**Kick-off: overground gait rehabilitation robot**

Rehabilitation clinics want stroke and spinal-injury patients walking over real floor sooner, with one therapist instead of three. We will build a gait robot for them: powered legs strapped to the user, in a wheeled frame that moves along as they step. Clinics buy through medical dealers, whose technicians also repair it on site.

**User**
- Up to 100 kg, 1.55 to 1.85 m tall, 340 to 380 mm across the hips, own shoes up to 100 mm wide at the heel.
- Picked up seated, hip joints 620 mm above the floor, and standing within 60 s.
- 0 to 450 N of body weight relieved, while the pelvis rises and falls 40 mm.
- Toes must not drag.

**Motion and loads**
- Hips 10 degrees back to 90 forward, knees 0 to 90.
- 52 N m at each hip and knee; 100 deg/s at the hip, 130 at the knee.
- If power fails, neither the user nor a limp leg may drop.
- Each forearm rests with 250 N; each hand may bear down with 500 N.

**Machine**
- 24 V on board, able to deliver 500 W, with four hours of sessions on a charge.
- Passes a 950 mm door. At most 110 kg, since the user's steps push it.
- Indoor use, wiped daily with disinfectant.
- IEC 60601-1 and IEC 80601-2-78.

**Business**
- 100 a year, at a works cost of 20,000 euros.
- We are a mid-sized equipment maker with machining, sheet metal, welding and assembly. Regular suppliers cover castings, forgings, extrusions, plastics moulding, printing, springs, gears, plating, coating, electronics, sewing and upholstery.

**Design reasoning**

## What the user's body asks for

Thigh and shank are each about 0.245 of body height: 380 mm at 1.55 m, 453 mm at 1.85 m. Both links therefore adjust from 370 to 470 mm.

A limp leg of a 100 kg user weighs about 16 kg: 10 kg at 0.20 m from the hip and 6 kg at 0.70 m. Held level it asks 9.81 × (10 × 0.20 + 6 × 0.70) = 61 N m. With the machine's own leg I estimate 107 N m level and about 61 N m in gait. So 52 N m is a continuous rating, and the hip needs a much higher peak.

The lift carries 981 N of user and some 50 kg of moving gear, about 1.5 kN.

## Hanging a person in front of a frame

The front must stay open for the seated user and the swinging legs, so everything that guides the pelvis stands behind.

| Choice | Taken | Rejected, and why |
|---|---|---|
| Guide | Two rods, 340 mm apart | One central column: uneven legs twist it |
| Lift position | 240 mm in front of the rods | In the rods' plane: the user's lever grows from 345 to 585 mm |
| Weight relief | Springs squeezed by the lift | Servo-controlled hoist: a second drive that must follow every step |
| Hip and knee drive | Motor and strain wave gear on the axis | Linear actuator on a 60 mm crank: over the hip's 100 degrees its arm falls to 39 mm, so the 107 N m of a level leg need 2.8 kN |
| Ankle | Sprung | Powered: two more drives, against the cost aim |

The user's moment about the lift is 981 × 0.345 = 338 N m; the gear adds an estimated 120. Across two rods and a bush spacing of 208 mm, each ball bush sees 460 / (2 × 0.208) = 1.1 kN, against 3.8 kN rated. With all the user's weight on the hand grips, 703 mm ahead of the lift, it is (690 + 120) / 0.416 = 1.9 kN.

The hip axis lies 270 mm behind the front castors' swivels, so a hanging user's weight stays inside the wheelbase. Weight on the grips falls about 90 mm ahead of the swivels; stability in that case is to be tested.

## Lift and relief in one column

A bought self-locking actuator gives 2,700 N, 600 mm and 9 mm/s. It needs no brake to hold the user. The hip axis travels from 553 to 1,153 mm.

Its yoke carries two rods that pass down through a shelf in the carriage. Springs between the rods' feet and the shelf carry the carriage, at 5.9 N/mm for the pair. Raising the yoke squeezes them and relieves the user; a load pin in the yoke measures it. At 450 N they are squeezed 76 mm further, leaving 39 mm above the lower buffers. A 20 mm bob changes the relief by 118 N. Softer springs would vary less but need a longer column.

## One joint module, four times

Hips and knees share one module, so each of its machined pieces runs at 400 a year instead of two designs at 200. The cost aim decides this, though the knee needs less torque.

- **Gear:** size 20 strain wave set, 160 to 1, 52 N m rated, 120 N m peak.
- **Motor:** 0.75 N m × 160 = 120 N m before losses, which a short overload of the motor must cover at peak; 4,000 rpm / 160 = 150 deg/s.
- **Output bearing:** one crossed roller bearing, 60 × 90 × 13, takes the leg's side moment without a second support inside the thigh.
- **Brake:** spring-applied, 0.7 N m × 160 = 112 N m at the joint. That is only 5% above a level limp leg, but the leg has to drive the gear backward, whose losses help to hold it: at 80% efficiency, high for this ratio, it asks 107 × 0.8 / 160 = 0.54 N m of the brake. The hold with the heaviest leg, the brake's heat under the cover, and the gear's load when it shuts in motion are to be tested. A lever under the cap frees it only while held.
- **Stops:** a hardened 8 mm pin in an arc slot, 3 degrees beyond most of the controller's limits; the straight knee stops at zero.

A larger gear set would cover the hip's gait torque continuously, but add width, mass and cost at all four joints. Running over the rating and under the peak stays open: the gear's life must be worked out from the torques of a gait cycle, and the hips need the larger set if it falls short.

## Fitting different bodies by hand

Each leg bar is a 50 × 40 × 4 tube sliding in the module's sleeve. A knob with a tapered point enters a row of holes at 10 mm steps. At full length 86 mm of bar still lies in the sleeve.

The hip blocks slide 30 mm either way on a 30 × 50 bar, moved by screws. That leaves 308 to 428 mm between the hip pads.

The foot plate is 112 mm wide inside at the heel and flat at the ball. A compression spring 28 mm behind the ankle pivot lifts the toes with 5 N m. The left foot also has an elastic lifter from shin to toe strap.

## Materials and processes at 100 a year

| Pieces | Material | Process, and what it asks |
|---|---|---|
| Base, posts, outriggers | S235 tube | Sawn, welded, powder coated; fixings must absorb scatter |
| Box, covers, panels, foot plates | 5052-H32 sheet | Laser cut, most folded; corner reliefs at crossing bends |
| Link housings, pelvis arms, rod brackets | 6061-T6 | Milled; bearing, gear and motor seats bored in one set-up |
| Rotor shaft; output flange; output hub | C45; 42CrMo4; 7075-T6 | Turned |
| Leg bars | 6061-T6 tube | Sawn, drilled in a jig |
| Joint covers | ABS | Moulded; 2.5 mm wall, 1 degree draft |
| Joint caps, thigh paddles | PA12 | Powder printed; snap beads and latch holes form without a tool |
| Arm rests | S355 tube, 30 × 4 | Bent, chrome plated |
| Harness | Webbing | Cut hot, sewn |

The frame is not machined after welding. The rod pedestals have 11 mm holes for M6 screws, 2.5 mm of play each way, and the top caps have slots. Each is tightened with the carriage run to its end of the rods, so the carriage sets the rods parallel.

Aluminium in the legs and carriage keeps down the mass that the user's steps must push.

## Bearing down on the arm rests

With 500 N on a grip, 446 mm ahead of the upright, the tube takes 223 N m. Its section modulus is 1,884 mm³, so it sees 118 MPa, a third of yield. The forearm's 250 N, taken at the front saddle 205 mm out, adds 51 N m and brings it to 146 MPa. Every hole crosses at the neutral axis.

## Power, stopping and moving cables

A 24 V, 20 Ah pack sits low behind the cross member and feeds a 30 A drive rail. Stop buttons open two loops, each with its own relay, in series. One loop also feeds the gate drivers and brakes.

Each leg has a 20 A fuse. Its cable hangs in a free 350 mm loop at the hip, whose ends are at most 190 mm apart. The knee has 320 mm of conduit between fittings, enough for full flexion.

## Building and repairing it

1. Weld and coat the frame; stand the rods.
2. Build the carriage with bushes, lift and springs; lower it over the rods.
3. Fit the battery box, pelvis bar and hip blocks.
4. Hang finished thighs, then shanks with feet; fit the cuffs.
5. Fit back rest, harness and arm rests; connect the cables.

A technician can unplug a leg at the hip and unscrew it from its hip plate. Hip, lumbar and arm pads hold by hook and loop, so that the screws under them can be reached; the harness pads come off the same way for washing.

## Check against the brief

| Target | Verdict |
|---|---|
| 100 kg user | Lift and bushes met; whole machine to be tested |
| 1.55 to 1.85 m | Met: links 370 to 470 mm |
| Hips 340 to 380 mm | Met: 308 to 428 mm |
| Heel 100 mm | Met: 112 mm, about 107 between screw and rivet heads |
| Pick-up at 620 mm | Met: 553 mm |
| Standing in 60 s | Met: tallest user's hip at 978 mm, springs fully sunk, (358 + 115) / 9 = 53 s |
| 450 N relief, 40 mm bob | Met, varying by 118 N either way |
| Toes clear | To be tested |
| Hip and knee angles | Met singly: −15 to 100 and 0 to 100 degrees; combinations restricted |
| 52 N m | Met at the gear's rating, with no margin; the motor's heat under its cover, cuffs and straps to be tested |
| 100 and 130 deg/s | Met joint by joint: 120 and 150; all four at 52 N m to be measured |
| Hold on power loss | Lift self-locks, but its springs let a user sink by up to 115 mm if the legs give way, so whether braked legs bear a limp user must be worked out; brakes give 112 against an estimated 107 N m, and gear losses add to the hold; to be tested with the heaviest leg, at rest and in motion |
| Forearm 250 N, hand 500 N | Tube met; trough, hip slide and stability to be tested |
| 24 V, 500 W | Met: 30 A × 24 V = 720 W |
| Four hours | To be tested: 480 Wh allows 120 W on average |
| 950 mm door | Met: about 830 mm with castors turned outward |
| 110 kg | The pieces add up to about 93 kg, within the limit but over the 82 kg budgeted; to be weighed |
| Disinfectant | To be tested |
| Both standards | Missed: a failed controller can drive a leg into the frame, and IEC 60601-1 asks for safety after any single fault; the rest to be tested |
| 20,000 euros | Not costed, so open until the pieces are priced; served by like modules, sprung ankles and an unmachined frame |

**Trade-offs, and what stays open**
- The hip exceeds its gear's continuous rating with the heaviest limp leg; gear life must be worked out.
- All four joints at rated torque and full speed would ask about 34 A. The controller holds the total to 30 A, so they then run slower. At the brief's speeds they ask about 34 × 230 / 270 = 29 A, too near the limit for an estimate; if the measured draw is higher, the limit and its fuse must rise.
- Outside normal gait a leg can reach the frame. The controller limits knee flexion to 70 degrees plus three times hip flexion. Should it fail, a strapped-in leg could be driven into the frame: at toe-off the longest leg's heel passes the rods by only about 20 mm, which a knee at 150 deg/s covers in about 0.03 s. Safety after a single fault is therefore missed. So before release a separate monitor must watch both angles and open the stop loops, and the rods and pillars must move back until it is proved to halt the leg short of them at full joint speed. Still to be worked out are how the monitor reads the angles without relying on the controller, and how far a leg runs on before the brakes hold it, which sets the new place of the rods and pillars. The model doesn't have these changes yet: it lacks the monitor, and its rods and pillars still stand too close.

design.py (build123d, millimetres) builds the pieces and their assembly, and ends with product, the parts list, where each made piece names the folder of its shop programs. Its other words: bodies: what moves as one, the first standing still; joins: how the copies of a body hold; joints: a tree, each at 0 in the pose drawn; stops: copies that meet at the end of a range; couples: gears, screws, belts and cables; springs: their two ends; cables: drawn only; order: each copy with the way it comes from, and how far; show: about six seconds of the product at work; carries: the load of its use; yearly: how many are made in a year; spec: the ratings, loads, sizes and flows of such a product; drives: what moves each axis; tools: tool points with their payload; tolerances: datums, sizes and fits that matter, by piece. Part 1 of 5:

FILE: design.py
"""Overground gait rehabilitation robot: two powered legs on a lifting pelvis, in a castor frame."""

import math
from contextlib import contextmanager

from build123d import *


# ---- Threads and screw heads
PITCH = {3: 0.5, 4: 0.7, 5: 0.8, 6: 1, 8: 1.25, 10: 1.5, 12: 1.75, 16: 1.5}  # M16 is the fine thread of the cable fittings
CLEAR = {3: 3.4, 4: 4.5, 5: 5.5, 6: 6.6, 8: 9, 10: 11, 16: 16.5}
KEY_AF = {3: 2.5, 4: 3, 5: 4, 6: 5, 8: 6, 10: 8}
CAP_HEAD = {3: 5.5, 4: 7, 5: 8.5, 6: 10, 8: 13, 10: 16}
BUTTON_HEAD = {3: 5.7, 4: 7.6, 5: 9.5, 6: 10.5, 8: 14}
SUNK_HEAD = 2.24  # ISO 10642 head, in thread diameters
SHOULDER_SCREW = {10: (8, 13, 16, 7), 16: (12, 18, 24, 11)}  # ISO 7379: thread, its length, head diameter and height
RIVET_NUT_D, RIVET_NUT_HEAD, RIVET_NUT_L = {4: 6, 5: 7, 6: 9}, 0.6, 10
PIN_GRIP = 0.025  # oversize of the stop pins, for H7 holes
EDGE_BREAK = 0.3  # on the cut edges of large sheet pieces

# ---- Pose
RIGHT, LEFT = -1, 1
SIDES = {RIGHT: "right", LEFT: "left"}
HIP_ANGLE = {RIGHT: 8, LEFT: 14}
KNEE_ANGLE = {RIGHT: 2, LEFT: 32}
PADDLE_ANGLE = {RIGHT: 75, LEFT: -90}
CASTOR_ANGLE = {(RIGHT, 0): 171, (LEFT, 0): 200, (RIGHT, 1): 20, (LEFT, 1): 90}
THIGH, SHANK = 460, 390
LIFTED, SAG = 385, 25  # the empty carriage sinks by SAG on its springs

# ---- Ranges
HIP_RANGE, KNEE_RANGE, ANKLE_SWING, PADDLE_RANGE = (-15, 100), (0, 100), 15, (-90, 86)
PADDLE_LATCHES = (*PADDLE_RANGE, 75, 64)  # open, and shut on thighs of 400 to 620 girth
LINK_RANGE = (370, 470)
STROKE, FLOAT, WIDTH_TRAVEL = 600, 140, 30  # from a wheelchair's seat to a user of 1.9 m hanging clear with the float sunk
OVERRUN = 3  # hard stops lie this far beyond the controller's limits

# ---- Base and pillars
TUBE, TUBE_R, TUBE_WALL, LIGHT_WALL = 40, 4, 2, 1.5
TRACK, RAIL_FRONT, RAIL_REAR, RAIL_Z = 660, -495, 425, 122
DECK = RAIL_Z + TUBE / 2
CASTOR_Y, CASTOR_H, WHEEL_D, WHEEL_W, CASTOR_W, CASTOR_TRAIL = (-455, 390), 87, 75, 21, 62, 26
BOSS_D, BOSS_SPIGOT = 26, 14
BOSS_H = RAIL_Z - TUBE / 2 - CASTOR_H
POST_Y, POST_TOP, PILLAR_PITCH, PILLAR_D, PILLAR_TOP, LID_T = 195, 1214, 72, 25, 990, 4
OUTRIGGER_W, OUTRIGGER_SPLAY, OUTRIGGER_END, OUTRIGGER_END_T = 30, 20, (40, 48), 10
CROSS_W, CROSS_Y = 80, 380
BEARER, BEARER_R, BEARER_L = 25, 3, 145
PANEL_T, PANEL_W, PANEL_Z, PANEL_SCREW_Z = 1.2, 161, (106, 983), (300, 525, 750, 975)
PANEL_FOOT_W, PANEL_FLARE, PANEL_FOOT_PITCH = 232, 36, 108
HOLDER_PITCH = 13

# ---- Guide rods and lift
ROD_D, ROD_X, ROD_Y, BRACKET_Z = 25, 170, 400, 1188  # the rods stand behind the heel of the longest leg at toe-off
ROD_BORE, ROD_PLUG, ROD_BUFFER, BUFFER_GRIP, PEDESTAL_BORE, PEDESTAL_TOP = 15.6, (16, 20), (40, 25), 0.5, 20, 10
BRACKET_X, BRACKET_H, BRACKET_T, BRACKET_FRONT, BRACKET_BOLTS = (-18, 150), 44, 22, ROD_Y + ROD_D / 2, 24
PEDESTAL, PEDESTAL_H, PEDESTAL_PITCH, PEDESTAL_HOLE, PEDESTAL_WASHER = (76, 32), 70, 58, 11, (6.4, 17, 3)
ROD_CAP_T, ROD_CAP_PITCH, ROD_SET = 6, 30, 3  # a rod's top can be set sideways by ROD_SET either way
LIFT_Y, LIFT_PIN_Z, LIFT_CLOSED, LIFT_EYE, LIFT_ROD, LIFT_TAB_T = 160, 86, STROKE + 150, 28, 25, 6
YOKE_Z = LIFT_PIN_Z + LIFT_CLOSED + LIFTED
YOKE_L, YOKE_W, YOKE_H, FLOAT_X, KEEPER_X, KEEPER_T = 150, 44, 28, 58, -24, 3
SHELF_Z, SHELF_W, SHELF_END, SHELF_H, SHELF_HOLE, SHELF_SCREWS = 985, 60, 40, 24, 44, (-11, 11)
# The pair of float springs gives 5.9 N a millimetre. The lift sets the weight relief, 0 to 500 N, by how far it squeezes them, and the load pin measures it.
SPRING_OD, SPRING_WIRE, SPRING_COILS, SPRING_L, SPRING_FREE = 43, 4.5, 25, 270, 355
FLOAT_ROD_D, GUIDE_D, GUIDE_FLANGE, FLOAT_BUFFER, FLOAT_COLLAR = 12, 32, 6, (28, 15), (28, 11)
SPRING_TUBE_D, SPRING_TUBE_WALL, SPRING_TUBE_L = 50, 2, SPRING_L + 40
FLOAT_ROD_L, FLOAT_THREAD = YOKE_Z - YOKE_H / 2 - SHELF_Z + SPRING_L + GUIDE_FLANGE, 22
GUIDE_L = GUIDE_FLANGE + SPRING_L + SAG - FLOAT - FLOAT_BUFFER[1]

# ---- Carriage: at both ends of its travel it leaves 25 mm for fingers
BUSH_H, BUSH_W, BUSH_L, BUSH_HOLES, BUSH_Z = 26, 76, 67, (54, 50), (677, 885)
CARRIAGE_W, CARRIAGE_Z, CARRIAGE_T, SKIN, CORNER_SCREW = 424, (643, 1091), 6, 1.5, (ROD_X, 1071)
PLATE_Y = ROD_Y - BUSH_H
COVER_W, COVER_Z, COVER_DEPTH, COVER_FLANGE, COVER_SCREW_X, STOP_X, STOP_Z = 240, (760, 900), 70, 16, 90, 85, 860
LEG_GLAND, TRUNK_GLAND, JUNCTION, LOAD_LEAD = (85, 790), (0, 790), (0, 850), (40, 790)

# ---- Battery box
BOX_W, BOX_Y, BOX_TOP, TRAY_T, LIP_H, LAP = 540, (432, 571), 296, 2, 26, 24
BOX_MID = sum(BOX_Y) / 2
HOOD_SCREW_X, HOOD_SCREW_DROP, LIFT_GLAND = (-230, 230), 9, (45, 50)
HOOD_GLAND, HANDSET_GLAND, ANTENNA_AT = (120, 525), (205, 525), (215, 470)
BATTERY, BATTERY_X, CLAMP_W, CLAMP_FOOT, BATTERY_PAD = (250, 120, 140), -112, 40, 24, (120, 20)
CLAMP_X = BATTERY[0] / 2 + SKIN + CLAMP_FOOT - 9
BEARER_X, BEARER_Y, TRAY_FOOT_Y = CLAMP_X - BATTERY_X, CROSS_Y + CROSS_W / 2, (BOX_MID - 40, BOX_MID + 40)
TRAY_FEET = [(s * BEARER_X, y) for s in SIDES for y in TRAY_FOOT_Y]
CONTROL_SIZE, CONTROL_X, CONTROL_HOLES, BOARD_T = (210, 120), 152, [(x, y) for x in (-100, -16, 100) for y in (-55, 55)], 1.6
CONTROL_PLUGS = {"battery": (-96, 26), "trunk": (-32, 50), "signals": (2, 52), "handset": (44, 48), "lift": (-40, -6), "resistor": (5, -50), "switch": (97, 0), "charger": (97, 28), "antenna": (90, -30)}
FUSE_AT, FUSE_PEG = (-88, 42), 2.4
RESISTOR_AT, RESISTOR_HOLES = (235, 462), 40  # height and depth on the left wall
SWITCH_AT, CHARGE_AT = (250, 510), (250, 545)
HANDSET, HANDSET_Z, HANDSET_STOP = (58, 160, 26), 1080, 52  # it is parked on the left post

# ---- Pelvis
HIP_X, HIP_Y, HIP_Z = 208, -185, 938  # the output faces of the joints lie at +-HIP_X
BEAM_Y, BEAM_D, BEAM_H, BEAM_R, BEAM_SCREWS = -10, 30, 50, 5.5, (-13, 13)
SLIDE_LINER_T, SLIDE_PLAY, LEAD_IN = 0.5, 0.1, 1
BLOCK_W, BLOCK_H, BLOCK_X = 54, 70, (-223, -67)  # measured forward from the hip axis
BEAM_HALF = HIP_X + BLOCK_W + WIDTH_TRAVEL
ARM_T, ARM_Z, ARM_SCREW_Z, ARM_NOSE = 15, (715, 1000), (730, 830, 935, 985), 14
ARM_X = HIP_X - WIDTH_TRAVEL - ARM_T / 2
WIDTH_SCREW_Y, WIDTH_NUT_D, WIDTH_NUT_L, END_T, COLLAR_D, COLLAR_T, KNOB_PIN_Z = 22, 18, 25, 12, 14, 4, 6.5
SOCKET_X, REST_X, SOCKET_Z, REST_FIXINGS = -130, -88, 33, (-15, 15)  # leg socket and arm rest in the hip block
HIP_PLATE_SCREWS = [(x, y) for x in (-122, -80) for y in (-22, 22)]
TICK_W, TICK_DEEP, TICK_STEP = 1, 0.3, 10

# ---- Back rest and harness
BACK_T, BACK_R, BACK_Z, BACK_KINK, BACK_SET = 6, 12, (905, 1405), 1118, 70
BACK_LOW_W, BACK_TOP_W, BACK_SCREWS = 280, 364, [(x, z) for x in (-60, 60) for z in BEAM_SCREWS]
BACK_Y = BEAM_Y - BEAM_D / 2 - BACK_T / 2
RIB_X, RIB_T, RIB_D, RIB_TOP, RIB_SCREW_Z = 45, 12, 30, 1252, (985, 1040, 1095, 1208, 1238)
STRAP_POST_D, STRAP_POST_L, STRAP_POST_Y = 16, 46, BEAM_Y + (BEAM_D + RIB_D) / 2
STAY_LUG, STAY_LUG_T, STAY_LUG_PITCH, CLIP_STUD = (20, 46), 24, 32, (10, 10)
CLIP_W, CLIP_T, CLIP_REACH, CLIP_SLIDE = 36, 8, 48, 16
PAD_T, SOFT_PAD_T, BACK_PAD, BACK_PAD_Z, LUMBAR_PAD, LUMBAR_Z = 25, 10, (420, 168), 1332, (276, 190), 1010
PAD_CORNER, PAD_EDGE = 40, 12
WEB_T, BELT_W, BELT_Z, BELT_X, BELT_FRONT, BELT_ANCHOR = 2, 50, 1088, 185, -294, 90
STRAP_W, GROIN_X, GROIN_LOW, GROIN_ANCHOR, GROIN_BUCKLE = 38, 75, 800, 890, 980
SHOULDER_X, SHOULDER_TOP, SHOULDER_LOW, SHOULDER_TILT, CHEST_Y, SHOULDER_BUCKLE = 118, 1438, 1192, 10, -190, -80
SHOULDER_ANCHORS = (1376, 1221)
STAY_W, STAY_Y, STAY_ANGLE, SEAM = 25, -180, 32, WEB_T + 0.4  # a sewn loop lies SEAM beside its own strap
CHEST_TAB, CHEST_TAB_Z, CHEST_TAB_ANGLE = (120, 20), 1266, 33
ANCHOR_SIZE, ANCHOR_T, ANCHOR_PITCH = (36, 44), 4, 18  # the plates that clamp the webbing
BUCKLE = {STRAP_W: (63, 43.5, 8.5), BELT_W: (78, 57, 10)}  # length, width and thickness, by strap
BUCKLE_BAR_D = 4
BUCKLE_RISE = (BUCKLE_BAR_D + WEB_T) / 2

# ---- Arm rests
REST_D, REST_WALL, REST_R, REST_Z, REST_REACH, GRIP_LEAN, GRIP_RISE = 30, 4, 60, 1120, 428, 6, 168
GRIP_D, GRIP_FROM, REST_SCREWS = 42, 238, (125, 205)
TROUGH_FROM, TROUGH_L, TROUGH_Z, TROUGH_T, LINER_T = 55, 250, 24, 4, 8
SADDLE_W, SADDLE_L, SADDLE_DROP = 40, 20, 8
ARM_STRAP_W, ARM_STRAP_R, ARM_STRAP_TOP, HOOK_TAPE, HOOK_T, HOOK_Y = 64, 52, 146, (50, 60), 1.5, 55

# ---- Joint module: Z runs outward along the axis from the output face, -Y down the link
PLATE_T, PLATE_R, PILOT_D, OUTPUT_PCD, CLOCK_AT = 14, 60, 26, 56, 15
FLANGE_D, FLANGE_T, HUB_PCD, HUB_BORE, HUB_FLOOR, HUB_TOP = 70, 7, 42, 53, 14, 28
ROLLER_D, ROLLER_OD, ROLLER_W, SEAL_OD, SEAL_W, SHIM_T = 60, 90, 13, 80, 5, 0.5  # crossed roller bearing, lip seal and shims
SPLINE_D, SPLINE_W, SPLINE_PCD, CUP_D, CUP_L, CUP_BORE, CUP_PCD, CUP_BOSS = 70, 7.5, 62, 50.6, 21.3, 16, 24, 4  # size 20 strain wave set with 16 x M3 and 8 x M5
WAVE_HUB, WAVE_L, WAVE_BORE, RATIO, CUP_CLAMP_T = 21, 12.2, 9, 160, 3.5
SPLINE_Z = HUB_FLOOR + CUP_L
O_RING_Z = SPLINE_Z + SPLINE_W + 2.8
RING_D, RING_OD, RING_Z, RING_W = 58, 66, 22, 5  # output encoder
HOUSING_R, HOUSING_TOP, MOTOR_SEAT, SPIGOT_D, CAP_PCD, STOP_PIN_D, STOP_PIN_R = 56, 52, 48, 54, 101, 8, 51.5
MOTOR_OD, MOTOR_FLANGE, MOTOR_PCD, MOTOR_FLOOR, MOTOR_TOP, SHIELD_PCD, SHIELD_TOP = 82, 100, 91, 54, 79, 76, 82
STATOR_D, STATOR_BORE, STATOR_Z, STACK, ROTOR_BORE, LEAD_Z = 70, 51, 60, 10, 40, 73  # 70 x 10 frameless motor
LEAD_HOLE, BEARING_GRIP = 9, 0.006
FRONT_BEARING, REAR_BEARING, REAR_BEARING_Z, SHAFT_END = (10, 19, 5), (8, 16, 5), 74.5, 96.5
BRAKE_D, BRAKE_L, BRAKE_PCD, ENCODER_PITCH, ENCODER_POST, MAGNET_SEAT = 56, 14.5, 50, 64, 18, 1.5
RELEASE_R, RELEASE_AT, RELEASE_TURN = 35, 25, 35  # the brake's hand release
WAVE_KEY, BRAKE_KEY, WAVE_KEY_Z, BRAKE_KEY_Z = (3, 10), (2, 8), 41.5, 87  # DIN 6885 A
SLEEVE_W, SLEEVE_L, SLEEVE_ROWS, SLEEVE_SCREW_X, CHANNEL_TOP, KNOB_Y = 70, 258, (-85, -135, -185, -245), 30, -58, -198
BAR_W, BAR_H, BAR_WALL, BAR_R, BAR_TOP, BAR_STOP = 50, 40, 4, 2, 72, 12
TAPE_T, TAPE_L, TAPE_W = 0.3, 170, (12, 6)  # slide tape in the channel and on the link plate
BAR_PLAY = TAPE_T + SLIDE_PLAY
DOG_D, DOG_L, DOG_TIP, LENGTH_STUD = 5.5, 6, 2.5, 16  # the length knob's tapered point enters a row of countersunk holes in the leg bar
BAR_Z = FLANGE_T + BAR_PLAY
KNEE_GAP, ANKLE_GAP, TONGUE_L, BAR_SCREWS = 110, 65, 45, [(k * 11.5, y) for k in (-1, 1) for y in (10, 35)]
KNEE_PAD_W, KNEE_DOWELS, KNEE_DOWEL_D, KNEE_DOWEL_SEAT = 34, (8, 37), 8, 7
LINK_PLATE_T, KNEE_ARM_W, PLUG_HEAD, PLUG_CABLE_Z, WINDOW_Y = 6, 40, 4, 32, -68
BARREL_R, BARREL_TOP, COVER_WALL, COVER_EDGE, TAIL_W, TAIL_L, TAIL_TOP = 62.5, 96, 2.5, 12, (84, 72), 239, 84
COVER_SCREWS, CAP_D, CAP_H, CAP_HOLE, ENTRY_ANGLE, ENTRY_Z = [(-29, -68), (29, -68), (0, -216)], 84, 10.5, 78, 50, 69
SKIRT_Z, TAIL_RIM, DRAFT, ENTRY_R, ENTRY_WALL, WELL_FLOOR, WELL_RUN = FLANGE_T + 0.3, HOUSING_TOP + 0.2, 1, 60.2, 3, 4, 3.4
SHUT_OFF = 3  # lean of the skirt's two edges, and of the step on which the mould's halves shut under the tail
SERVO_SIZE, SERVO_Y, SERVO_HOLES, SERVO_POST = (62, 122), -148, [(k * x, y) for k in (-1, 1) for x, y in ((20, -57), (11, 57))], 6
SERVO_PLUGS = {"motor": (0, 53), "in": (-22.8, 37), "out": (22.8, 37), "bus in": (-23, 18.6), "bus out": (23, 18.6), "encoder": (-23, -24), "ring": (23, -24), "brake": (23, 7.5), "hall": (-23, 6)}
LEG_CABLE_D, CORE_D = 8, 3  # two cores of 2.5 mm2 and a screened signal bundle
KNEE_LOOP = {  # points and directions about the knee's axis; 320 of conduit lie between the fittings, enough for full flexion
    RIGHT: [(-64, 112, 18, (-0.9, 0.9, -1)), (-99, 143, 10, (-1, 0.4, 0.2)), (-149, 134, 36, (-0.8, -1, 0.7)), (-145, 84, 65, (0.9, -1, 0.4)), (-100, 65, 70, (0.9, 0, 0.2))],
    LEFT: [(77, 83, 12, (1, -0.1, -0.1)), (117, 86, 23, (0.8, 0.2, 0.6)), (131, 108, 79, (-0.3, 0.2, 0.6)), (93, 120, 106, (-1, 0, 0.2)), (45, 112, 91, (-0.8, -0.5, -0.7))],
}
XT60_PITCH, XT60_AXIS, XT60_REACH = 7.2, 4.2, 29  # XT60PW lying on the board; the reach is from its pads to the end of its mate's solder cups

# ---- Cuffs, paddles and feet
SHELL_T, SHELL_FLAT, CUFF_R, CUFF_H, CUFF_Z, CUFF_FRONT, CUFF_BACK, CUFF_CORNER, CUFF_LINER = 4, 26, 75, 90, -99, 80, 85, 36, 6
CUFF_Y = KNEE_GAP + TONGUE_L / 2
SPACER_D, SPACER_WALL, SPACER_L, CUFF_STUD = 13, 3, 52, 115
LUG_L, LUG_H, LUG_WEB, LUG_CHEEK, LUG_ANGLE, STUD_HOLE, FORK_PLAY = 20, 36, 6, 10, 15, 6.2, 0.05
SHIN_R, SHIN_BEND, SHIN_Z, SHIN_X, SHIN_Y, SHIN_FRONT, SHIN_BAR_Y, SHIN_BAR_T, SHIN_PITCH = 74, 44, -96, 30, (-212, 36), 100, -75, 8, 24
SHIN_BAR_H, FORK_L, FORK_T, SCALLOP_R, SCALLOP = 56, 20, 7, 50, 8
CALF_Y, CALF_BACK, MOUNT_T, MOUNT_HALF = (-110, -175), 92, 15, 38
SHIN_T, SPINE_W, SPINE_T, SPINE_Y, SPINE_PITCH = 3, 50, 8, (-190, -45), 34
PADDLE_X, PADDLE_Y, PADDLE_H, PADDLE_T, KNUCKLE_R, KNUCKLE_H = 84, -170, 90, 8, 19, 29.7
PADDLE_PIVOT_D, PADDLE_PIVOT_L, PADDLE_PIN_D, PADDLE_PIN_R, PADDLE_PIN_SEAT = 10, 30, 6, 13, 12
LEDGE_H, PLUNGER_D, PLUNGER_PITCH, PLUNGER_PIN, PLUNGER_TRAVEL, PLUNGER_HEX = 17, 8, 1, 4, 6, 5  # index plunger M8 x 1
PLUNGER_R, QUADRANT_R, QUADRANT_T, PADDLE_PAD_T = 32, 37, 10, 15
PIVOT_D, PIVOT_L, PIVOT_SEAT, PIVOT_BOSS_R, PIVOT_BOSS_L, ANKLE_PIN_R, ANKLE_PIN_SEAT = 16, 40, 19, 15, 37, 36, 21
ANKLE_SPRING_X, ANKLE_SPRING_Z, ANKLE_SPRING_OD, ANKLE_SPRING_WIRE, ANKLE_SPRING_L, ANKLE_SPRING_FREE = 28, 13, 18, 3, 54, 62  # behind the pivot, it lifts the toes with 5 N m
ANKLE_W, EAR_L, UPRIGHT_LOW, UPRIGHT_T = 80, 25, -58, 18.8
SOLE_W, SOLE_T, SOLE_R, SOLE_Z, SOLE_Y, WALL_Y, WALL_TOP, TREAD_T = 122, 5, 10, -66, (-168, 84), (-84, 68), -31, 3
BALL_W, BALL_Y, TOE_RIVET_X = 126, -92, 42  # the walls hold the heel only, and the ball of the shoe lies on an open flat
FOOT_SCREW_Z, FOOT_SCREW_Y, HEEL_RIVET_Y, STRAP_RIVETS, FOOT_STRAPS = -43, 18, (47, 60), (-9, 9), {"Instep strap": (-62, 88), "Toe strap": (-120, 58)}
LIFTER_SIDE, LIFTER_W, LIFTER_END, LIFTER_FLAT, TOE_LOOP_W, TOE_LOOP_H = LEFT, 25, 10, 48, 50, 24
BULB_AT = {RIGHT: (-222, -398, 150), LEFT: (205, -428, 292)}

UP = (Align.CENTER, Align.CENTER, Align.MIN)
DOWN = (Align.CENTER, Align.CENTER, Align.MAX)
X, Y, Z = Vector(1, 0, 0), Vector(0, 1, 0), Vector(0, 0, 1)


# ================================================================ Sketching and hole features

def at(x, y, z, way=Z, across=None):
    """A place whose own Z points along way."""
    return Location(Plane((x, y, z), x_dir=across, z_dir=way))


def polar(radius, angle):
    return radius * math.cos(math.radians(angle)), radius * math.sin(math.radians(angle))


def bolt_circle(pcd, count, z, way=Z, start=0):
    return [at(*polar(pcd / 2, start + k * 360 / count), z, way) for k in range(count)]


def grid(pitches):
    return [(i * pitches[0] / 2, j * pitches[1] / 2) for i in (-1, 1) for j in (-1, 1)]


def half_section(points, ease=0.3):
    """The (radius, z) outline of a round piece, with its square outside corners chamfered."""
    ps = [Vector(r, 0, z) for r, z in points]
    sense = sum(a.cross(b).Y for a, b in zip(ps, ps[1:] + ps[:1]))
    out = []
    for a, b, c in zip(ps[-1:] + ps[:-1], ps, ps[1:] + ps[:1]):
        u, v = b - a, c - b
        square = abs(u.dot(v)) < 1e-6 and u.cross(v).Y * sense > 0
        out += [b - u.normalized() * ease, b + v.normalized() * ease] if ease and square and b.X > 0 and min(u.length, v.length) > 2.5 * ease else [b]
    return Face(Wire.make_polygon(out))


def ring_section(bore, outside, low, high, ease=0.3):
    return half_section([(bore / 2, low), (outside / 2, low), (outside / 2, high), (bore / 2, high)], ease)


def centre_line(corners, shift=0):
    """Straights and arcs through corners (x, y) or (x, y, radius), moved to their left by shift."""
    ps = [Vector(c[0], c[1]) for c in corners]
    ways = [(b - a).normalized() for a, b in zip(ps, ps[1:])]
    here, edges = ps[0] + Z.cross(ways[0]) * shift, []
    for p, c, u, v in zip(ps[1:], corners[1:], ways, ways[1:] + ways[-1:]):
        radius, turn = c[2] if len(c) > 2 else 0, math.atan2(u.cross(v).Z, u.dot(v))
        reach = radius * math.tan(abs(turn) / 2)
        start, end = p - u * reach + Z.cross(u) * shift, p + v * reach + Z.cross(v) * shift
        if (start - here).length > 1e-6:
            edges.append(Edge.make_line(here, start))
        if radius:
            edges.append(Edge.make_tangent_arc(start, u, end))
        here = end
    return edges


def band(corners, right, left):
    """The section of a bent strip that lies between two offsets of its line."""
    a, b = centre_line(corners, right), centre_line(corners, left)
    return Face(Wire([*a, Edge.make_line(a[-1] @ 1, b[-1] @ 1), *b, Edge.make_line(b[0] @ 0, a[0] @ 0)]))


def outline(corners):
    """A closed outline through corners (x, y) or (x, y, radius)."""
    a, b = corners[-1], corners[0]
    start = ((a[0] + b[0]) / 2, (a[1] + b[1]) / 2)
    ps = [start, *corners, start]
    edges = centre_line([c if len(c) > 2 else c[:2] for c in ps])
    face = Face(Wire(edges)).clean()
    return face if face.normal_at().Z > 0 else -face


def mirrored(half):
    """The corners of an outline that is symmetric about the Y axis."""
    return [*half, *[(-c[0], *c[1:]) for c in reversed(half)]]


def cut_round(points):
    add(Solid.revolve(half_section(points, 0), 360, Axis.Z), mode=Mode.SUBTRACT)


def drilled(d, depth, blind=False):
    """A hole along -Z from each current place; a blind one ends in the drill's point."""
    cut_round([(0, 0), (d / 2, 0), (d / 2, -depth), (0, -depth - 0.3 * d * blind)])


def tapped(m, depth, through=False):
    core, deep = (m - PITCH[m]) / 2, depth + 2.5 * PITCH[m]
    cut_round([(0, 0), (m / 2, 0), (m / 2, -depth), *([(0, -depth)] if through else [(core, -depth), (core, -deep), (0, -deep - 0.6 * core)])])


def reamed(d, depth):
    """A blind dowel hole."""
    core = d / 2 - 0.1
    cut_round([(0, 0), (d / 2, 0), (d / 2, -depth), (core, -depth), (core, -depth - 0.5), (0, -depth - 0.5 - 0.6 * core)])


def countersunk(m, depth):
    r, head = CLEAR[m] / 2, SUNK_HEAD * m / 2
    cut_round([(0, 0), (head, 0), (r, r - head), (r, -depth), (0, -depth)])


def seat(d, depth, lead=0.4):
    """A bored seat with a lead-in."""
    cut_round([(0, 0), (d / 2 + lead, 0), (d / 2, -lead), (d / 2, -depth), (0, -depth)])


def lead_in(face, size=LEAD_IN):
    """Chamfers a face's outline and windows, but not its round holes."""
    chamfer([edge for wire in face.wires() if len(wire.edges()) > 1 for edge in wire.edges()], size)


def tube_section(w, h, wall, r):
    with BuildSketch() as section:
        RectangleRounded(w, h, r)
        if r > wall:
            RectangleRounded(w - 2 * wall, h - 2 * wall, r - wall, mode=Mode.SUBTRACT)
        else:
            Rectangle(w - 2 * wall, h - 2 * wall, mode=Mode.SUBTRACT)
    return section.sketch


def arc_slot(radius, first, last, width):
    with BuildSketch() as slot:
        SlotArc(Edge.make_three_point_arc(polar(radius, first), polar(radius, (first + last) / 2), polar(radius, last)), width)
    return slot.sketch


def hexagon(af):
    return Face(Wire.make_polygon([polar(af / math.sqrt(3), 60 * k) for k in range(6)]))


def channel(width, height, t, radius):
    """The section of a sheet channel, outside sizes, standing on y = 0."""
    x, r = width / 2 - t / 2, radius + t / 2
    return band([(-x, height), (-x, t / 2, r), (x, t / 2, r), (x, height)], -t / 2, t / 2)


def brushed(piece, t):
    """Sheet of thickness t with its cut edges broken on both faces; round holes keep theirs, for the nuts and screw heads."""
    rim = [face for face in piece.faces() if 2 * face.area < t * sum(edge.length for edge in face.edges())]
    sides = {edge for face in piece.faces() if face not in rim for wire in face.wires() if len(wire.edges()) > 2 for edge in wire.edges()}
    with BuildPart() as sheet:
        add(piece.chamfer(EDGE_BREAK, None, [edge for face in rim for edge in face.edges() if edge in sides]))
    return sheet.part


def strip(corners, width, holes=(), right=-WEB_T / 2, left=WEB_T / 2):
    """Webbing or foam that follows corners; holes are (diameter, place)."""
    with BuildPart() as piece:
        extrude(band(corners, right, left), amount=width / 2, both=True)
        for d, place in holes:
            with Locations(place):
                Cylinder(d / 2, 2 * (left - right), mode=Mode.SUBTRACT)
    return piece.part


def buckle_bar(width):
    """From a buckle's middle to the bar that its strap turns round."""
    return BUCKLE[width][0] / 2 - 3.5


def buckle_loop(width, line, out, middle=0, side=1):
    """The end of a strap that runs along y = line from that side toward a buckle at x = middle, and turns back round its bar toward out."""
    turn, tail = middle + side * (buckle_bar(width) - BUCKLE_RISE), line + 2 * BUCKLE_RISE * out
    return [(turn, line, BUCKLE_RISE), (turn, tail, BUCKLE_RISE), (turn + side * 19, tail)]


def round_part(points, ease=0.3):
    with BuildPart() as part:
        revolve(half_section(points, ease), Axis.Z)
    return part.part


def ring_part(bore, outside, low, high, ease=0.3):
    with BuildPart() as part:
        revolve(ring_section(bore, outside, low, high, ease), Axis.Z)
    return part.part


def flat_pad(size, t, corner, edge=0):
    with BuildPart() as pad:
        with BuildSketch():
            RectangleRounded(*size, corner)
        extrude(amount=t)
        if edge:
            fillet(pad.edges().group_by(Axis.Z)[-1], edge)
    return pad.part


# ================================================================ Base, pillars and battery box

RAIL_NUTS = [at(s * TUBE / 2, POST_Y + k * PANEL_FOOT_PITCH, 0, X * s) for s in SIDES for k in (-1, 1)]
PANEL_SCREWS = [(k * pitch, z) for k in (-1, 1) for pitch, z in [(PANEL_FOOT_PITCH, RAIL_Z), *[(PILLAR_PITCH, z) for z in PANEL_SCREW_Z]]]
HOLDER_SCREWS = [at(k * HOLDER_PITCH / 2, PILLAR_D / 2, PANEL_SCREW_Z[-1] - DECK, Y) for k in (-1, 1)]
PILLAR_NUTS = [*[at(s * TUBE / 2, 0, z - DECK, X * s) for s in SIDES for z in PANEL_SCREW_Z], *HOLDER_SCREWS]
PEDESTAL_SCREWS = [(k * PEDESTAL_PITCH / 2, 0) for k in (-1, 1)]
PEDESTAL_NUTS = [at(s * ROD_X + x, ROD_Y - CROSS_Y, TUBE / 2) for s in SIDES for x, _ in PEDESTAL_SCREWS]
OUTRIGGER_L = (BRACKET_FRONT - OUTRIGGER_END_T - POST_Y - TUBE / 2) / math.cos(math.radians(OUTRIGGER_SPLAY))
OUTRIGGER_X = TRACK / 2 - polar(OUTRIGGER_L, OUTRIGGER_SPLAY)[1]


def make_base_rail():
    with BuildPart() as rail:
        extrude(Plane.XZ.offset(-RAIL_FRONT) * tube_section(TUBE, TUBE, TUBE_WALL, TUBE_R), amount=RAIL_REAR - RAIL_FRONT, dir=Y)
        with Locations(*[at(0, y, -TUBE / 2, -Z) for y in CASTOR_Y]):
            drilled(BOSS_SPIGOT, TUBE_WALL)
        with Locations(*RAIL_NUTS):
            seat(RIVET_NUT_D[4], TUBE_WALL, RIVET_NUT_HEAD)
    return rail.part


def make_cross_member():
    with BuildPart() as member:
        extrude(Plane.YZ * tube_section(CROSS_W, TUBE, TUBE_WALL, TUBE_R), amount=(TRACK - TUBE) / 2, both=True)
        with Locations(*PEDESTAL_NUTS):
            seat(RIVET_NUT_D[6], TUBE_WALL, RIVET_NUT_HEAD)
    return member.part


def make_box_bearer():
    with BuildPart() as bearer:
        extrude(Plane.XZ * tube_section(BEARER, BEARER, LIGHT_WALL, BEARER_R), amount=BEARER_L, dir=Y)
        with Locations(*[at(0, y - BEARER_Y, BEARER / 2) for y in TRAY_FOOT_Y]):
            seat(RIVET_NUT_D[5], LIGHT_WALL, RIVET_NUT_HEAD)
        with Locations(at(0, BOX_MID - BEARER_Y, BEARER / 2)):
            drilled(CLEAR[10], LIGHT_WALL)  # room for the battery clamp's nut
    return bearer.part


def make_castor_boss():
    spigot = BOSS_SPIGOT / 2 - 0.15
    with BuildPart() as boss:
        revolve(half_section([(5, 0), (BOSS_D / 2, 0), (BOSS_D / 2, BOSS_H), (spigot, BOSS_H), (spigot, BOSS_H + TUBE_WALL), (5, BOSS_H + TUBE_WALL)], 0), Axis.Z)
        chamfer(boss.edges().filter_by(GeomType.CIRCLE).group_by(Axis.Z)[0].sort_by(SortBy.RADIUS)[-1], 1)
    return boss.part


def make_post():
    with BuildPart() as post:
        extrude(tube_section(TUBE, TUBE, TUBE_WALL, TUBE_R), amount=POST_TOP - LID_T - DECK)
    return post.part


def make_outrigger():  # reaches back and inward from the post's top to the rod's bracket
    skew = OUTRIGGER_W * math.tan(math.radians(OUTRIGGER_SPLAY))
    with BuildPart() as tube:
        extrude(Plane.YZ.offset(-skew) * tube_section(OUTRIGGER_W, TUBE, LIGHT_WALL, TUBE_R), amount=OUTRIGGER_L + 2 * skew)
        extrude(outline([(skew, -OUTRIGGER_W), (OUTRIGGER_L + skew, -OUTRIGGER_W), (OUTRIGGER_L - skew, OUTRIGGER_W), (-skew, OUTRIGGER_W)]), amount=TUBE, both=True, mode=Mode.INTERSECT)
    return tube.part


def make_outrigger_end():
    with BuildPart() as end:
        add(flat_pad(OUTRIGGER_END, OUTRIGGER_END_T, TUBE_R))
        with Locations(*[at(0, k * BRACKET_BOLTS / 2, OUTRIGGER_END_T) for k in (-1, 1)]):
            tapped(8, OUTRIGGER_END_T, through=True)
    return end.part


def make_pillar_post():
    with BuildPart() as post:
        extrude(tube_section(TUBE, PILLAR_D, LIGHT_WALL, TUBE_R), amount=PILLAR_TOP - LID_T - DECK)
        with Locations(*PILLAR_NUTS):
            seat(RIVET_NUT_D[4], LIGHT_WALL, RIVET_NUT_HEAD)
    return post.part


def make_pillar_cap():
    with BuildPart() as cap:
        extrude(outline(mirrored([(TUBE / 2, TUBE / 2), (TUBE / 2, PILLAR_PITCH + PILLAR_D / 2, TUBE_R)])), amount=LID_T)
    return cap.part


def make_post_cap():
    return flat_pad((TUBE, TUBE), LID_T, TUBE_R)


def make_pillar_panel():
    with BuildPart() as panel:
        with BuildSketch():
            add(outline(mirrored([(PANEL_FOOT_W / 2, PANEL_Z[0], 3), (PANEL_FOOT_W / 2, DECK, 6), (PANEL_W / 2, DECK + PANEL_FLARE, 80), (PANEL_W / 2, PANEL_Z[1], 3)])))
            with Locations(*PANEL_SCREWS):
                Circle(2.5, mode=Mode.SUBTRACT)  # M4, with room for the weldment's scatter
        extrude(amount=PANEL_T / 2, both=True)
    return panel.part


def make_lift_tab():  # it reaches forward between the feet
    front, under, nose = CROSS_Y - CROSS_W / 2 - LIFT_Y - 0.2, RAIL_Z - TUBE / 2 - LIFT_PIN_Z, 12
    rear, top = front + CROSS_W + 0.4, under + TUBE - TUBE_R
    with BuildPart() as tab:  # the cross member lies in its notch, and is welded to it on three sides
        extrude(outline([(rear + 10, under - 10, 6), (rear + 10, top, 3), (rear, top), (rear, under), (front, under), (front, top), (front - 20, top, 20), (nose + 10, nose, 20), (-nose, nose, 10), (-nose, -16, 14), (front, -34, 60)]),
                amount=LIFT_TAB_T / 2, both=True)
        Hole(5.1)
    return tab.part


ROD_ENDS = (DECK + PEDESTAL_H, BRACKET_Z + BRACKET_H / 2)
ROD_CAP_SCREWS = [(k * ROD_CAP_PITCH / 2, (ROD_D + BRACKET_T) / 2) for k in (-1, 1)]
BRACKET_SCREWS = [at(0, BRACKET_T, k * BRACKET_BOLTS / 2, Y) for k in (-1, 1)]


def make_upper_rod_bracket():
    """X runs inward from its bolts, Y backward. The rod lies against its flat front."""
    with BuildPart() as bracket:
        extrude(outline([(BRACKET_X[0], 0, 2), (BRACKET_X[1], 0, 8), (BRACKET_X[1], BRACKET_T, 8), (BRACKET_X[0], BRACKET_T, 8)]), amount=BRACKET_H / 2, both=True)
        with Locations(*BRACKET_SCREWS):
            drilled(CLEAR[8] + 1, BRACKET_T)  # the rod sets its height
        with Locations(*[at(OUTRIGGER_X - ROD_X + x, y - ROD_D / 2, k * BRACKET_H / 2, Z * k) for x, y in ROD_CAP_SCREWS for k in (-1, 1)]):
            tapped(6, 13)
    return bracket.part


def make_lower_rod_bracket():
    """A pedestal on the cross member. Its wide holes take up the weldment's scatter: it is tightened with the carriage run down to it."""
    with BuildPart() as bracket:
        add(flat_pad(PEDESTAL, PEDESTAL_H, 12))
        with Locations(at(0, 0, 0, -Z)):  # the rod's screw goes in from below
            drilled(PEDESTAL_BORE, PEDESTAL_H - PEDESTAL_TOP)
            drilled(CLEAR[8], PEDESTAL_H)
        with Locations(*PEDESTAL_SCREWS):
            Hole(PEDESTAL_HOLE / 2)
    return bracket.part


def make_rod_cap():  # its slots take up the weldment's scatter: it is tightened with the carriage run up to it
    x, nose = ROD_CAP_PITCH / 2, ROD_D / 2
    with BuildPart() as cap:
        with BuildSketch():
            add(outline(mirrored([(nose - 2, -nose, 10), (x + 14, nose, 6), (x + 14, nose + BRACKET_T, 5)])))
            Circle(CLEAR[8] / 2, mode=Mode.SUBTRACT)
            with Locations(*ROD_CAP_SCREWS):
                SlotCenterToCenter(2 * ROD_SET, CLEAR[6], mode=Mode.SUBTRACT)
        extrude(amount=ROD_CAP_T)
    return cap.part


def make_guide_rod():
    """25 h6 induction-hardened hollow shaft, for the ball bushes. A threaded plug is pressed into each end."""
    (plug, deep), (low, top), r = ROD_PLUG, ROD_ENDS, ROD_D / 2
    with BuildPart() as rod:
        revolve(half_section([(ROD_BORE / 2, low), (r - LEAD_IN, low), (r, low + LEAD_IN), (r, top - LEAD_IN), (r - LEAD_IN, top), (ROD_BORE / 2, top)], 0), Axis.Z)
        with Locations(at(0, 0, low, -Z), at(0, 0, top)):
            seat(plug, deep + 1)  # H7
    return rod.part


def make_rod_plug():
    with BuildPart() as plug:
        revolve(ring_section(8, ROD_PLUG[0] + 0.04, 0, ROD_PLUG[1], 0), Axis.Z)
        chamfer(plug.edges().filter_by(GeomType.CIRCLE).group_by(SortBy.RADIUS)[-1], 0.5)
    return plug.part


TRAY_NUTS = [at(x, k * ((BOX_Y[1] - BOX_Y[0]) / 2 - TRAY_T), LIP_H - HOOD_SCREW_DROP, Y * -k) for x in HOOD_SCREW_X for k in (-1, 1)] + [at(BATTERY_X + k * CLAMP_X, 0, 0, -Z) for k in (-1, 1)]


def on_left_wall(height, depth):
    return at(BOX_W / 2, depth - BOX_MID, height - DECK, X, Y)


RESISTOR_SCREWS = [on_left_wall(*RESISTOR_AT) * Pos(0, k * RESISTOR_HOLES / 2) for k in (-1, 1)]


def make_box_tray():
    depth, height, bend = BOX_Y[1] - BOX_Y[0], BOX_TOP - DECK - SKIN - 0.5, 2 * TRAY_T + 1
    with BuildPart() as tray:
        extrude(Plane.XZ * channel(BOX_W, height, TRAY_T, TRAY_T), amount=depth / 2 - bend, both=True)
        extrude(Plane.YZ * channel(depth, LIP_H, TRAY_T, TRAY_T), amount=BOX_W / 2 - bend, both=True)
        for x in (-BOX_W / 2, BOX_W / 2 - TRAY_T):  # the end walls widen to meet the hood
            extrude(Plane.YZ.offset(x) * outline(mirrored([(depth / 2 - 0.5, 2 * bend), (depth / 2 - 0.5, height, 3)])), amount=TRAY_T)
        with Locations(*[at(x, y - BOX_MID, TRAY_T) for x, y in TRAY_FEET]):
            drilled(CLEAR[5], TRAY_T)
        with Locations(*TRAY_NUTS):
            drilled(5.4, TRAY_T)  # for M4 clinch nuts
        with Locations(*[at(CONTROL_X + x, y, TRAY_T) for x, y in CONTROL_HOLES]):
            drilled(4.2, TRAY_T)  # for M3 clinch standoffs
        with Locations(*RESISTOR_SCREWS):
            drilled(CLEAR[3], TRAY_T)
        with Locations(on_left_wall(*CHARGE_AT)):
            drilled(CLEAR[16], TRAY_T)
        with Locations(on_left_wall(*SWITCH_AT)):
            Box(19.2, 12.9, TRAY_T, align=DOWN, mode=Mode.SUBTRACT)  # rocker switch cut-out
    return tray.part


HOOD_SCREWS = [at(x, k * ((BOX_Y[1] - BOX_Y[0]) / 2 + SKIN), LIP_H - HOOD_SCREW_DROP, Y * k) for x in HOOD_SCREW_X for k in (-1, 1)]
HOOD_TOP = [at(x, y - BOX_MID, BOX_TOP - DECK) for x, y in (HOOD_GLAND, HANDSET_GLAND, ANTENNA_AT)]
HOOD_GLANDS, ANTENNA = [*HOOD_TOP[:2], at(LIFT_GLAND[0], BOX_Y[0] - SKIN - BOX_MID, LIFT_GLAND[1], -Y)], HOOD_TOP[2]


def make_box_hood():
    height = BOX_TOP - DECK
    with BuildPart() as hood:
        extrude(at(0, 0, height, -X, Y) * channel(BOX_Y[1] - BOX_Y[0] + 2 * SKIN, height - LIP_H + LAP, SKIN, SKIN), amount=BOX_W / 2, both=True)
        with Locations(*HOOD_SCREWS):
            drilled(CLEAR[4], SKIN)
        with Locations(*HOOD_GLANDS, ANTENNA):
            drilled(CLEAR[16], SKIN)
        with BuildSketch(Plane.XZ.offset(BOX_MID - BOX_Y[1])):  # vents in the back
            with Locations((CONTROL_X + 40, (height + LIP_H) / 2)):
                with GridLocations(14, 0, 8, 1):
                    SlotOverall(70, 4, rotation=90)
        extrude(amount=2 * SKIN, both=True, mode=Mode.SUBTRACT)
    return hood.part


def make_battery_clamp():
    x, top, r = BATTERY[0] / 2 + SKIN, BATTERY[2] + SKIN / 2, 1.5 * SKIN
    with BuildPart() as clamp:
        extrude(Plane.XZ * band(mirrored([(x + CLAMP_FOOT, SKIN / 2), (x, SKIN / 2, r), (x, top, r)]), -SKIN / 2, SKIN / 2), amount=CLAMP_W / 2, both=True)
        with Locations(*[at(k * CLAMP_X, 0, SKIN) for k in (-1, 1)]):
            drilled(CLEAR[4], SKIN)
    return clamp.part


def make_battery_pad():  # squeezed by a quarter between the pack and the tray's lips
    return flat_pad(BATTERY_PAD, SOFT_PAD_T, 3)


def circuit_board(size, holes):
    with BuildPart() as board:
        with BuildSketch():
            Rectangle(*size)
            with Locations(*holes):
                Circle(1.6, mode=Mode.SUBTRACT)
        extrude(amount=BOARD_T)
    return board.part


def make_controller_board():
    with BuildPart() as board:
        add(circuit_board(CONTROL_SIZE, CONTROL_HOLES))
        with Locations(FUSE_AT):
            Hole(FUSE_PEG / 2)
    return board.part


def make_servo_board():
    return circuit_board(SERVO_SIZE, SERVO_HOLES)


# ================================================================ Carriage and float

# The carriage plate and cover are drawn with X across, Y up and Z forward from the plate's back.
BUSH_SCREWS = [at(s * ROD_X + x, z + y, CARRIAGE_T) for s in SIDES for z in BUSH_Z for x, y in grid(BUSH_HOLES)]
CORNER_SCREWS = [at(s * CORNER_SCREW[0], CORNER_SCREW[1], CARRIAGE_T) for s in SIDES]
SHELF_HALF = ARM_X - ARM_T / 2
SHELF_FIXINGS = [at(s * SHELF_HALF, y, 0, X * s) for s in SIDES for y in SHELF_SCREWS]
ARM_FIXINGS = [at(s * ARM_X, z, 0, -Z) for s in SIDES for z in ARM_SCREW_Z]
JUNCTION_FIXINGS = [at(JUNCTION[0] + k * 40, JUNCTION[1], 0, -Z) for k in (-1, 1)]
COVER_FIXINGS = [at(s * COVER_SCREW_X, z + k * (COVER_FLANGE - 7), 0, -Z) for k, z in zip((-1, 1), COVER_Z) for s in SIDES]
STOP_BUTTONS = [at(s * STOP_X, STOP_Z, -COVER_DEPTH, -Z) for s in SIDES]
LEG_GLANDS = {s: at(s * LEG_GLAND[0], LEG_GLAND[1], CARRIAGE_T) for s in SIDES}
TRUNK_INLET, LOAD_BUSH = at(*TRUNK_GLAND, -COVER_DEPTH, -Z), at(*LOAD_LEAD, CARRIAGE_T)


def make_carriage_plate():
    with BuildPart() as plate:
        with BuildSketch():
            with Locations((0, sum(CARRIAGE_Z) / 2)):
                RectangleRounded(CARRIAGE_W, CARRIAGE_Z[1] - CARRIAGE_Z[0], 2)
            with Locations((0, (COVER_Z[1] + CARRIAGE_Z[1]) / 2)):  # a hand reaches the float through it
                RectangleRounded(140, 120, 25, mode=Mode.SUBTRACT)
        extrude(amount=CARRIAGE_T)
        with Locations(*BUSH_SCREWS):
            drilled(CLEAR[8], CARRIAGE_T)  # the play sets the bushes in line
        with Locations(*CORNER_SCREWS):
            tapped(6, CARRIAGE_T, through=True)  # for the hoist's eyes; screws close them afterwards
        with Locations(*ARM_FIXINGS):
            drilled(CLEAR[8], CARRIAGE_T)
        with Locations(*JUNCTION_FIXINGS, *COVER_FIXINGS):
            tapped(4, CARRIAGE_T, through=True)
        with Locations(*LEG_GLANDS.values()):
            tapped(16, CARRIAGE_T, through=True)
        with Locations(LOAD_BUSH):
            drilled(LEAD_HOLE, CARRIAGE_T)
    return plate.part


def make_carriage_cover():
    half, middle, bend, gap, r = (COVER_Z[1] - COVER_Z[0]) / 2, sum(COVER_Z) / 2, 2 * SKIN + 1, 0.5, 1.5 * SKIN
    hat = mirrored([(half + COVER_FLANGE, COVER_DEPTH - SKIN / 2), (half - SKIN / 2, COVER_DEPTH - SKIN / 2, r), (half - SKIN / 2, SKIN / 2, r)])
    with BuildPart() as cover:
        extrude(at(0, middle, -COVER_DEPTH, -Y, X) * channel(COVER_W, COVER_DEPTH - gap, SKIN, SKIN), amount=half - bend, both=True)
        extrude(at(0, middle, -COVER_DEPTH, X, Y) * band(hat, -SKIN / 2, SKIN / 2), amount=COVER_W / 2 - bend, both=True)
        with Locations(*[(s * (COVER_W - SKIN) / 2, middle, -gap) for s in SIDES]):  # the sides close the corners
            Box(SKIN, 2 * half, COVER_DEPTH - gap - 2 * bend, align=DOWN)
        with Locations(*[place * Pos(0, 0, SKIN) for place in COVER_FIXINGS]):
            drilled(CLEAR[4], SKIN)
        with Locations(*STOP_BUTTONS):
            drilled(22.3, SKIN)  # 22 mm push button cut-out
        with Locations(TRUNK_INLET):
            drilled(CLEAR[16], SKIN)
    return cover.part


def make_lift_yoke():
    with BuildPart() as yoke:
        extrude(outline(mirrored([(40, -YOKE_W / 2, 20), (YOKE_L / 2, -13, 8), (YOKE_L / 2, 13, 8), (40, YOKE_W / 2, 20)])), amount=YOKE_H / 2, both=True)
        with Locations(at(0, 0, -YOKE_H / 2, -Z)):
            seat(LIFT_ROD + 0.4, YOKE_H)
        with Locations(*[at(s * FLOAT_X, 0, -YOKE_H / 2, -Z) for s in SIDES]):
            tapped(10, YOKE_H, through=True)
        with Locations(at(0, YOKE_W / 2, 0, Y)):
            drilled(10, YOKE_W)  # H7, for the load pin
        with Locations(at(KEEPER_X, YOKE_W / 2, 0, Y)):
            tapped(5, 11)
    return yoke.part


def make_float_shelf():  # it spans the pelvis arms and lies on the springs
    waist = FLOAT_X + SPRING_TUBE_D / 2
    with BuildPart() as shelf:
        with BuildSketch():
            add(outline(mirrored([(waist, -SHELF_W / 2, 40), (SHELF_HALF, -SHELF_END / 2, 1), (SHELF_HALF, SHELF_END / 2, 1), (waist, SHELF_W / 2, 40)])))
            with Locations(*[(s * (waist + 27), 0) for s in SIDES]):
                RectangleRounded(42, 30, 9, mode=Mode.SUBTRACT)
        extrude(amount=SHELF_H / 2, both=True)
        Hole(SHELF_HOLE / 2)
        with Locations(*[at(s * FLOAT_X, 0, -SHELF_H / 2, -Z) for s in SIDES]):
            drilled(SPRING_TUBE_D + 0.2, SHELF_H / 2)
        with Locations(*[at(s * FLOAT_X, 0, SHELF_H / 2) for s in SIDES]):
            seat(FLOAT_ROD_D + 2, SHELF_H / 2)  # H7, for the bushes
        with Locations(*SHELF_FIXINGS):
            tapped(8, 22)
    return shelf.part

def make_float_rod():
    r, top, neck = FLOAT_ROD_D / 2, FLOAT_THREAD, 3.9
    with BuildPart() as rod:
        revolve(half_section([(0, top), (4, top), (5, top - 1), (5, 3), (neck, 3), (neck, 0), (r, 0), (r, 0.8 - FLOAT_ROD_L), (r - 0.8, -FLOAT_ROD_L), (0, -FLOAT_ROD_L)], 0), Axis.Z)
        with Locations(at(0, 0, -FLOAT_ROD_L, -Z)):
            tapped(8, FLOAT_THREAD)
    return rod.part


def make_spring_guide():  # the buffer on its top is the float's lower stop
    bore, rim, top = FLOAT_ROD_D / 2 + 0.25, SPRING_OD / 2 + 0.5, GUIDE_L
    with BuildPart() as guide:
        revolve(half_section([(bore, 0), (rim, 0), (rim, GUIDE_FLANGE), (GUIDE_D / 2, GUIDE_FLANGE), (GUIDE_D / 2, top - 2), (GUIDE_D / 2 - 2, top), (bore, top)], 0), Axis.Z)
    return guide.part


def make_spring_tube():  # keeps fingers out of the coils
    return ring_part(SPRING_TUBE_D - 2 * SPRING_TUBE_WALL, SPRING_TUBE_D, -SPRING_TUBE_L, 0, 0)


def coil_spring(outside, wire, length):
    with BuildPart() as spring:
        revolve(ring_section(outside - 2 * wire, outside, 0, length, 0), Axis.Z)
    return spring.part


def make_float_spring():
    return coil_spring(SPRING_OD, SPRING_WIRE, SPRING_L)


def make_ankle_spring():
    return coil_spring(ANKLE_SPRING_OD, ANKLE_SPRING_WIRE, ANKLE_SPRING_L)


# ================================================================ Pelvis, back rest, harness and arm rests

def make_pelvis_arm():
    """A truss between the beam, the float's shelf and the carriage plate. X runs backward from the beam's middle, Y up."""
    root, shelf, nose, half = PLATE_Y - CARRIAGE_T - BEAM_Y, LIFT_Y - BEAM_Y, -BEAM_D / 2 - ARM_NOSE, BEAM_H / 2 + 12
    low, high = (z - HIP_Z for z in ARM_Z)
    with BuildPart() as arm:
        with BuildSketch():
            add(outline([(root, low), (root, high), (shelf - 40, high, 60), (15, half, 30), (nose, half, 10), (nose, -half, 10), (10, -half, 30), (root - 30, low, 10)]))
            with Locations((0.2, 0)):
                RectangleRounded(BEAM_D + 0.4, BEAM_H + 0.4, BEAM_R - 0.5, mode=Mode.SUBTRACT)
            add(outline([(42, -32, 10), (42, 22, 10), (shelf - 2, high - 30, 8), (root - 24, low + 16, 6)]), mode=Mode.SUBTRACT)
            add(outline([(shelf + 14, high - 26, 8), (root - 30, high - 18, 8), (root - 30, low + 46, 8)]), mode=Mode.SUBTRACT)
        extrude(amount=ARM_T / 2, both=True)
        lead_in(arm.faces().sort_by(Axis.Z)[-1])
        with Locations(*[at(root, z - HIP_Z, 0, X) for z in ARM_SCREW_Z]):
            tapped(8, 21)
        with Locations(*[(shelf + y, SHELF_Z - HIP_Z) for y in SHELF_SCREWS]):
            Hole(CLEAR[8] / 2)
        with Locations(*[at(nose, z, 0, -X) for z in BEAM_SCREWS]):
            drilled(CLEAR[6], ARM_NOSE)
    return arm.part


def make_pelvis_beam():
    with BuildPart() as beam:
        with BuildSketch(Plane.YZ):
            RectangleRounded(BEAM_D, BEAM_H, BEAM_R)
        extrude(amount=BEAM_HALF, both=True)
        with Locations(*[at(x, -BEAM_D / 2, z, -Y) for x, z in BACK_SCREWS]):
            tapped(8, 17)
        with Locations(*[place for s in SIDES for z in BEAM_SCREWS for place in (at(s * ARM_X, -BEAM_D / 2, z, -Y), at(s * BEAM_HALF, 0, z, X * s))]):
            tapped(6, 15)
        with Locations(*[at(s * RIB_X, BEAM_D / 2, BEAM_SCREWS[0], Y) for s in SIDES]):
            tapped(6, 17)
        with BuildSketch(Plane.XY.offset(BEAM_H / 2)):  # width scale, read at the hip block's outer face
            with Locations(*[(s * (BEAM_HALF - TICK_STEP * k), 0) for s in SIDES for k in range(1, 2 * WIDTH_TRAVEL // TICK_STEP + 1)]):
                SlotOverall(12, TICK_W, rotation=90)
        extrude(amount=-TICK_DEEP, mode=Mode.SUBTRACT)
    return beam.part


# The hip block and beam end are drawn about the hip axis with X forward and Z outward; they are symmetric in Y.
BEAM_AT, SCREW_AT = HIP_Y - BEAM_Y, HIP_Y - WIDTH_SCREW_Y
END_Z, LINED = BLOCK_W + WIDTH_TRAVEL, SLIDE_PLAY + SLIDE_LINER_T


def make_hip_block():
    half = BLOCK_H / 2
    with BuildPart() as block:
        with BuildSketch():
            add(outline([(BLOCK_X[0], -half, 24), (BLOCK_X[1], -half, 5), (BLOCK_X[1], half, 5), (BLOCK_X[0], half, 24)]))
            with Locations((BEAM_AT, 0)):
                RectangleRounded(BEAM_D + 2 * LINED, BEAM_H + 2 * LINED, BEAM_R + LINED, mode=Mode.SUBTRACT)
        extrude(amount=BLOCK_W)
        with Locations(at(SCREW_AT, 0, BLOCK_W)):
            seat(WIDTH_NUT_D, WIDTH_NUT_L)
            drilled(CLEAR[10], BLOCK_W)
        with Locations(*[at(x, y, 0, -Z) for x, y in HIP_PLATE_SCREWS]):
            tapped(6, 13)
        with Locations(at(REST_X, half, SOCKET_Z, Y)):
            seat(REST_D + 0.2, BLOCK_H)
        with Locations(*[at(REST_X, y, BLOCK_W) for y in REST_FIXINGS]):
            drilled(CAP_HEAD[6] + 1, BLOCK_W - SOCKET_Z)  # the screws' heads bear on the arm rest's tube
        with Locations(*[at(REST_X, y, 0, -Z) for y in REST_FIXINGS]):
            tapped(6, SOCKET_Z, through=True)
        with Locations(at(SOCKET_X, half, SOCKET_Z, Y)):
            drilled(16 - PITCH[16], BLOCK_H)
        with Locations(*[at(SOCKET_X, k * half, SOCKET_Z, Y * k) for k in (-1, 1)]):
            tapped(16, 11, through=True)
    return block.part


def make_beam_end():
    with BuildPart() as end:
        extrude(outline([(BEAM_AT + BEAM_D / 2, -BEAM_H / 2, BEAM_R), (BEAM_AT + BEAM_D / 2, BEAM_H / 2, BEAM_R), (SCREW_AT - 14, BEAM_H / 2, 22), (SCREW_AT - 14, -BEAM_H / 2, 22)]), amount=END_T)
        with Locations(*[at(BEAM_AT, y, END_T) for y in BEAM_SCREWS]):
            drilled(CLEAR[6], END_T)
        with Locations(at(SCREW_AT, 0, 0, -Z)):
            drilled(COLLAR_D + 1, COLLAR_T)
            drilled(10.2, END_T)
    return end.part


def make_width_screw():  # z = 0 is the beam's end
    tip, top = -88, END_T + 0.2
    with BuildPart() as screw:
        revolve(half_section([(0, tip), (4, tip), (5, tip + 1), (5, -3), (3.9, -3), (3.9, 0.2), (COLLAR_D / 2, 0.2), (COLLAR_D / 2, COLLAR_T), (5, COLLAR_T), (5, top), (3.98, top),
                              (3.98, top + 12), (3.18, top + 12.8), (0, top + 12.8)], 0), Axis.Z)
        with Locations(at(4, 0, top + KNOB_PIN_Z, X)):
            drilled(3, 8)  # for the knob's spring pin
    return screw.part


def make_width_nut():  # pressed into the hip block
    with BuildPart() as nut:
        revolve(ring_section(10, WIDTH_NUT_D + 0.06, 0, WIDTH_NUT_L, 0), Axis.Z)
        chamfer(nut.edges().filter_by(GeomType.CIRCLE).group_by(SortBy.RADIUS)[-1], 0.5)
    return nut.part


TOP_Y = BACK_Y + BACK_SET


def shoulder_frame(s):
    return Pos(s * SHOULDER_X, 0, SHOULDER_TOP) * Rot(0, -s * SHOULDER_TILT, 0)


ANCHOR_OFF = BACK_T / 2 + WEB_T
ANCHORS = [place for s in SIDES for place in (
    at(s * BELT_ANCHOR, BACK_Y + ANCHOR_OFF, BELT_Z, Y, X),
    *[shoulder_frame(s) * at(0, TOP_Y + k * ANCHOR_OFF, z - SHOULDER_TOP, Y * k, Z) for k, z in zip((1, -1), SHOULDER_ANCHORS)])]
ANCHOR_HOLES = (-ANCHOR_PITCH / 2, ANCHOR_PITCH / 2)
HARNESS_SCREWS = [anchor * Pos(x, 0) for anchor in ANCHORS for x in ANCHOR_HOLES]
BACK_FIXINGS = [at(x, BACK_Y - BACK_T / 2, HIP_Z + z, -Y) for x, z in BACK_SCREWS]
RIB_FIXINGS = [at(0, (BACK_Y if z < BACK_KINK else TOP_Y) - BACK_T / 2, z, -Y) for z in RIB_SCREW_Z]
RIB_SCREWS = [Pos(s * RIB_X, 0) * place for s in SIDES for place in RIB_FIXINGS]
RIB_BOLT = at(0, BEAM_Y + BEAM_D / 2 + RIB_D, HIP_Z + BEAM_SCREWS[0], Y)
STAY_X, STAY_L = BELT_X + WEB_T, (TOP_Y + (BACK_T + STAY_LUG_T) / 2 - STAY_Y) / math.cos(math.radians(STAY_ANGLE))
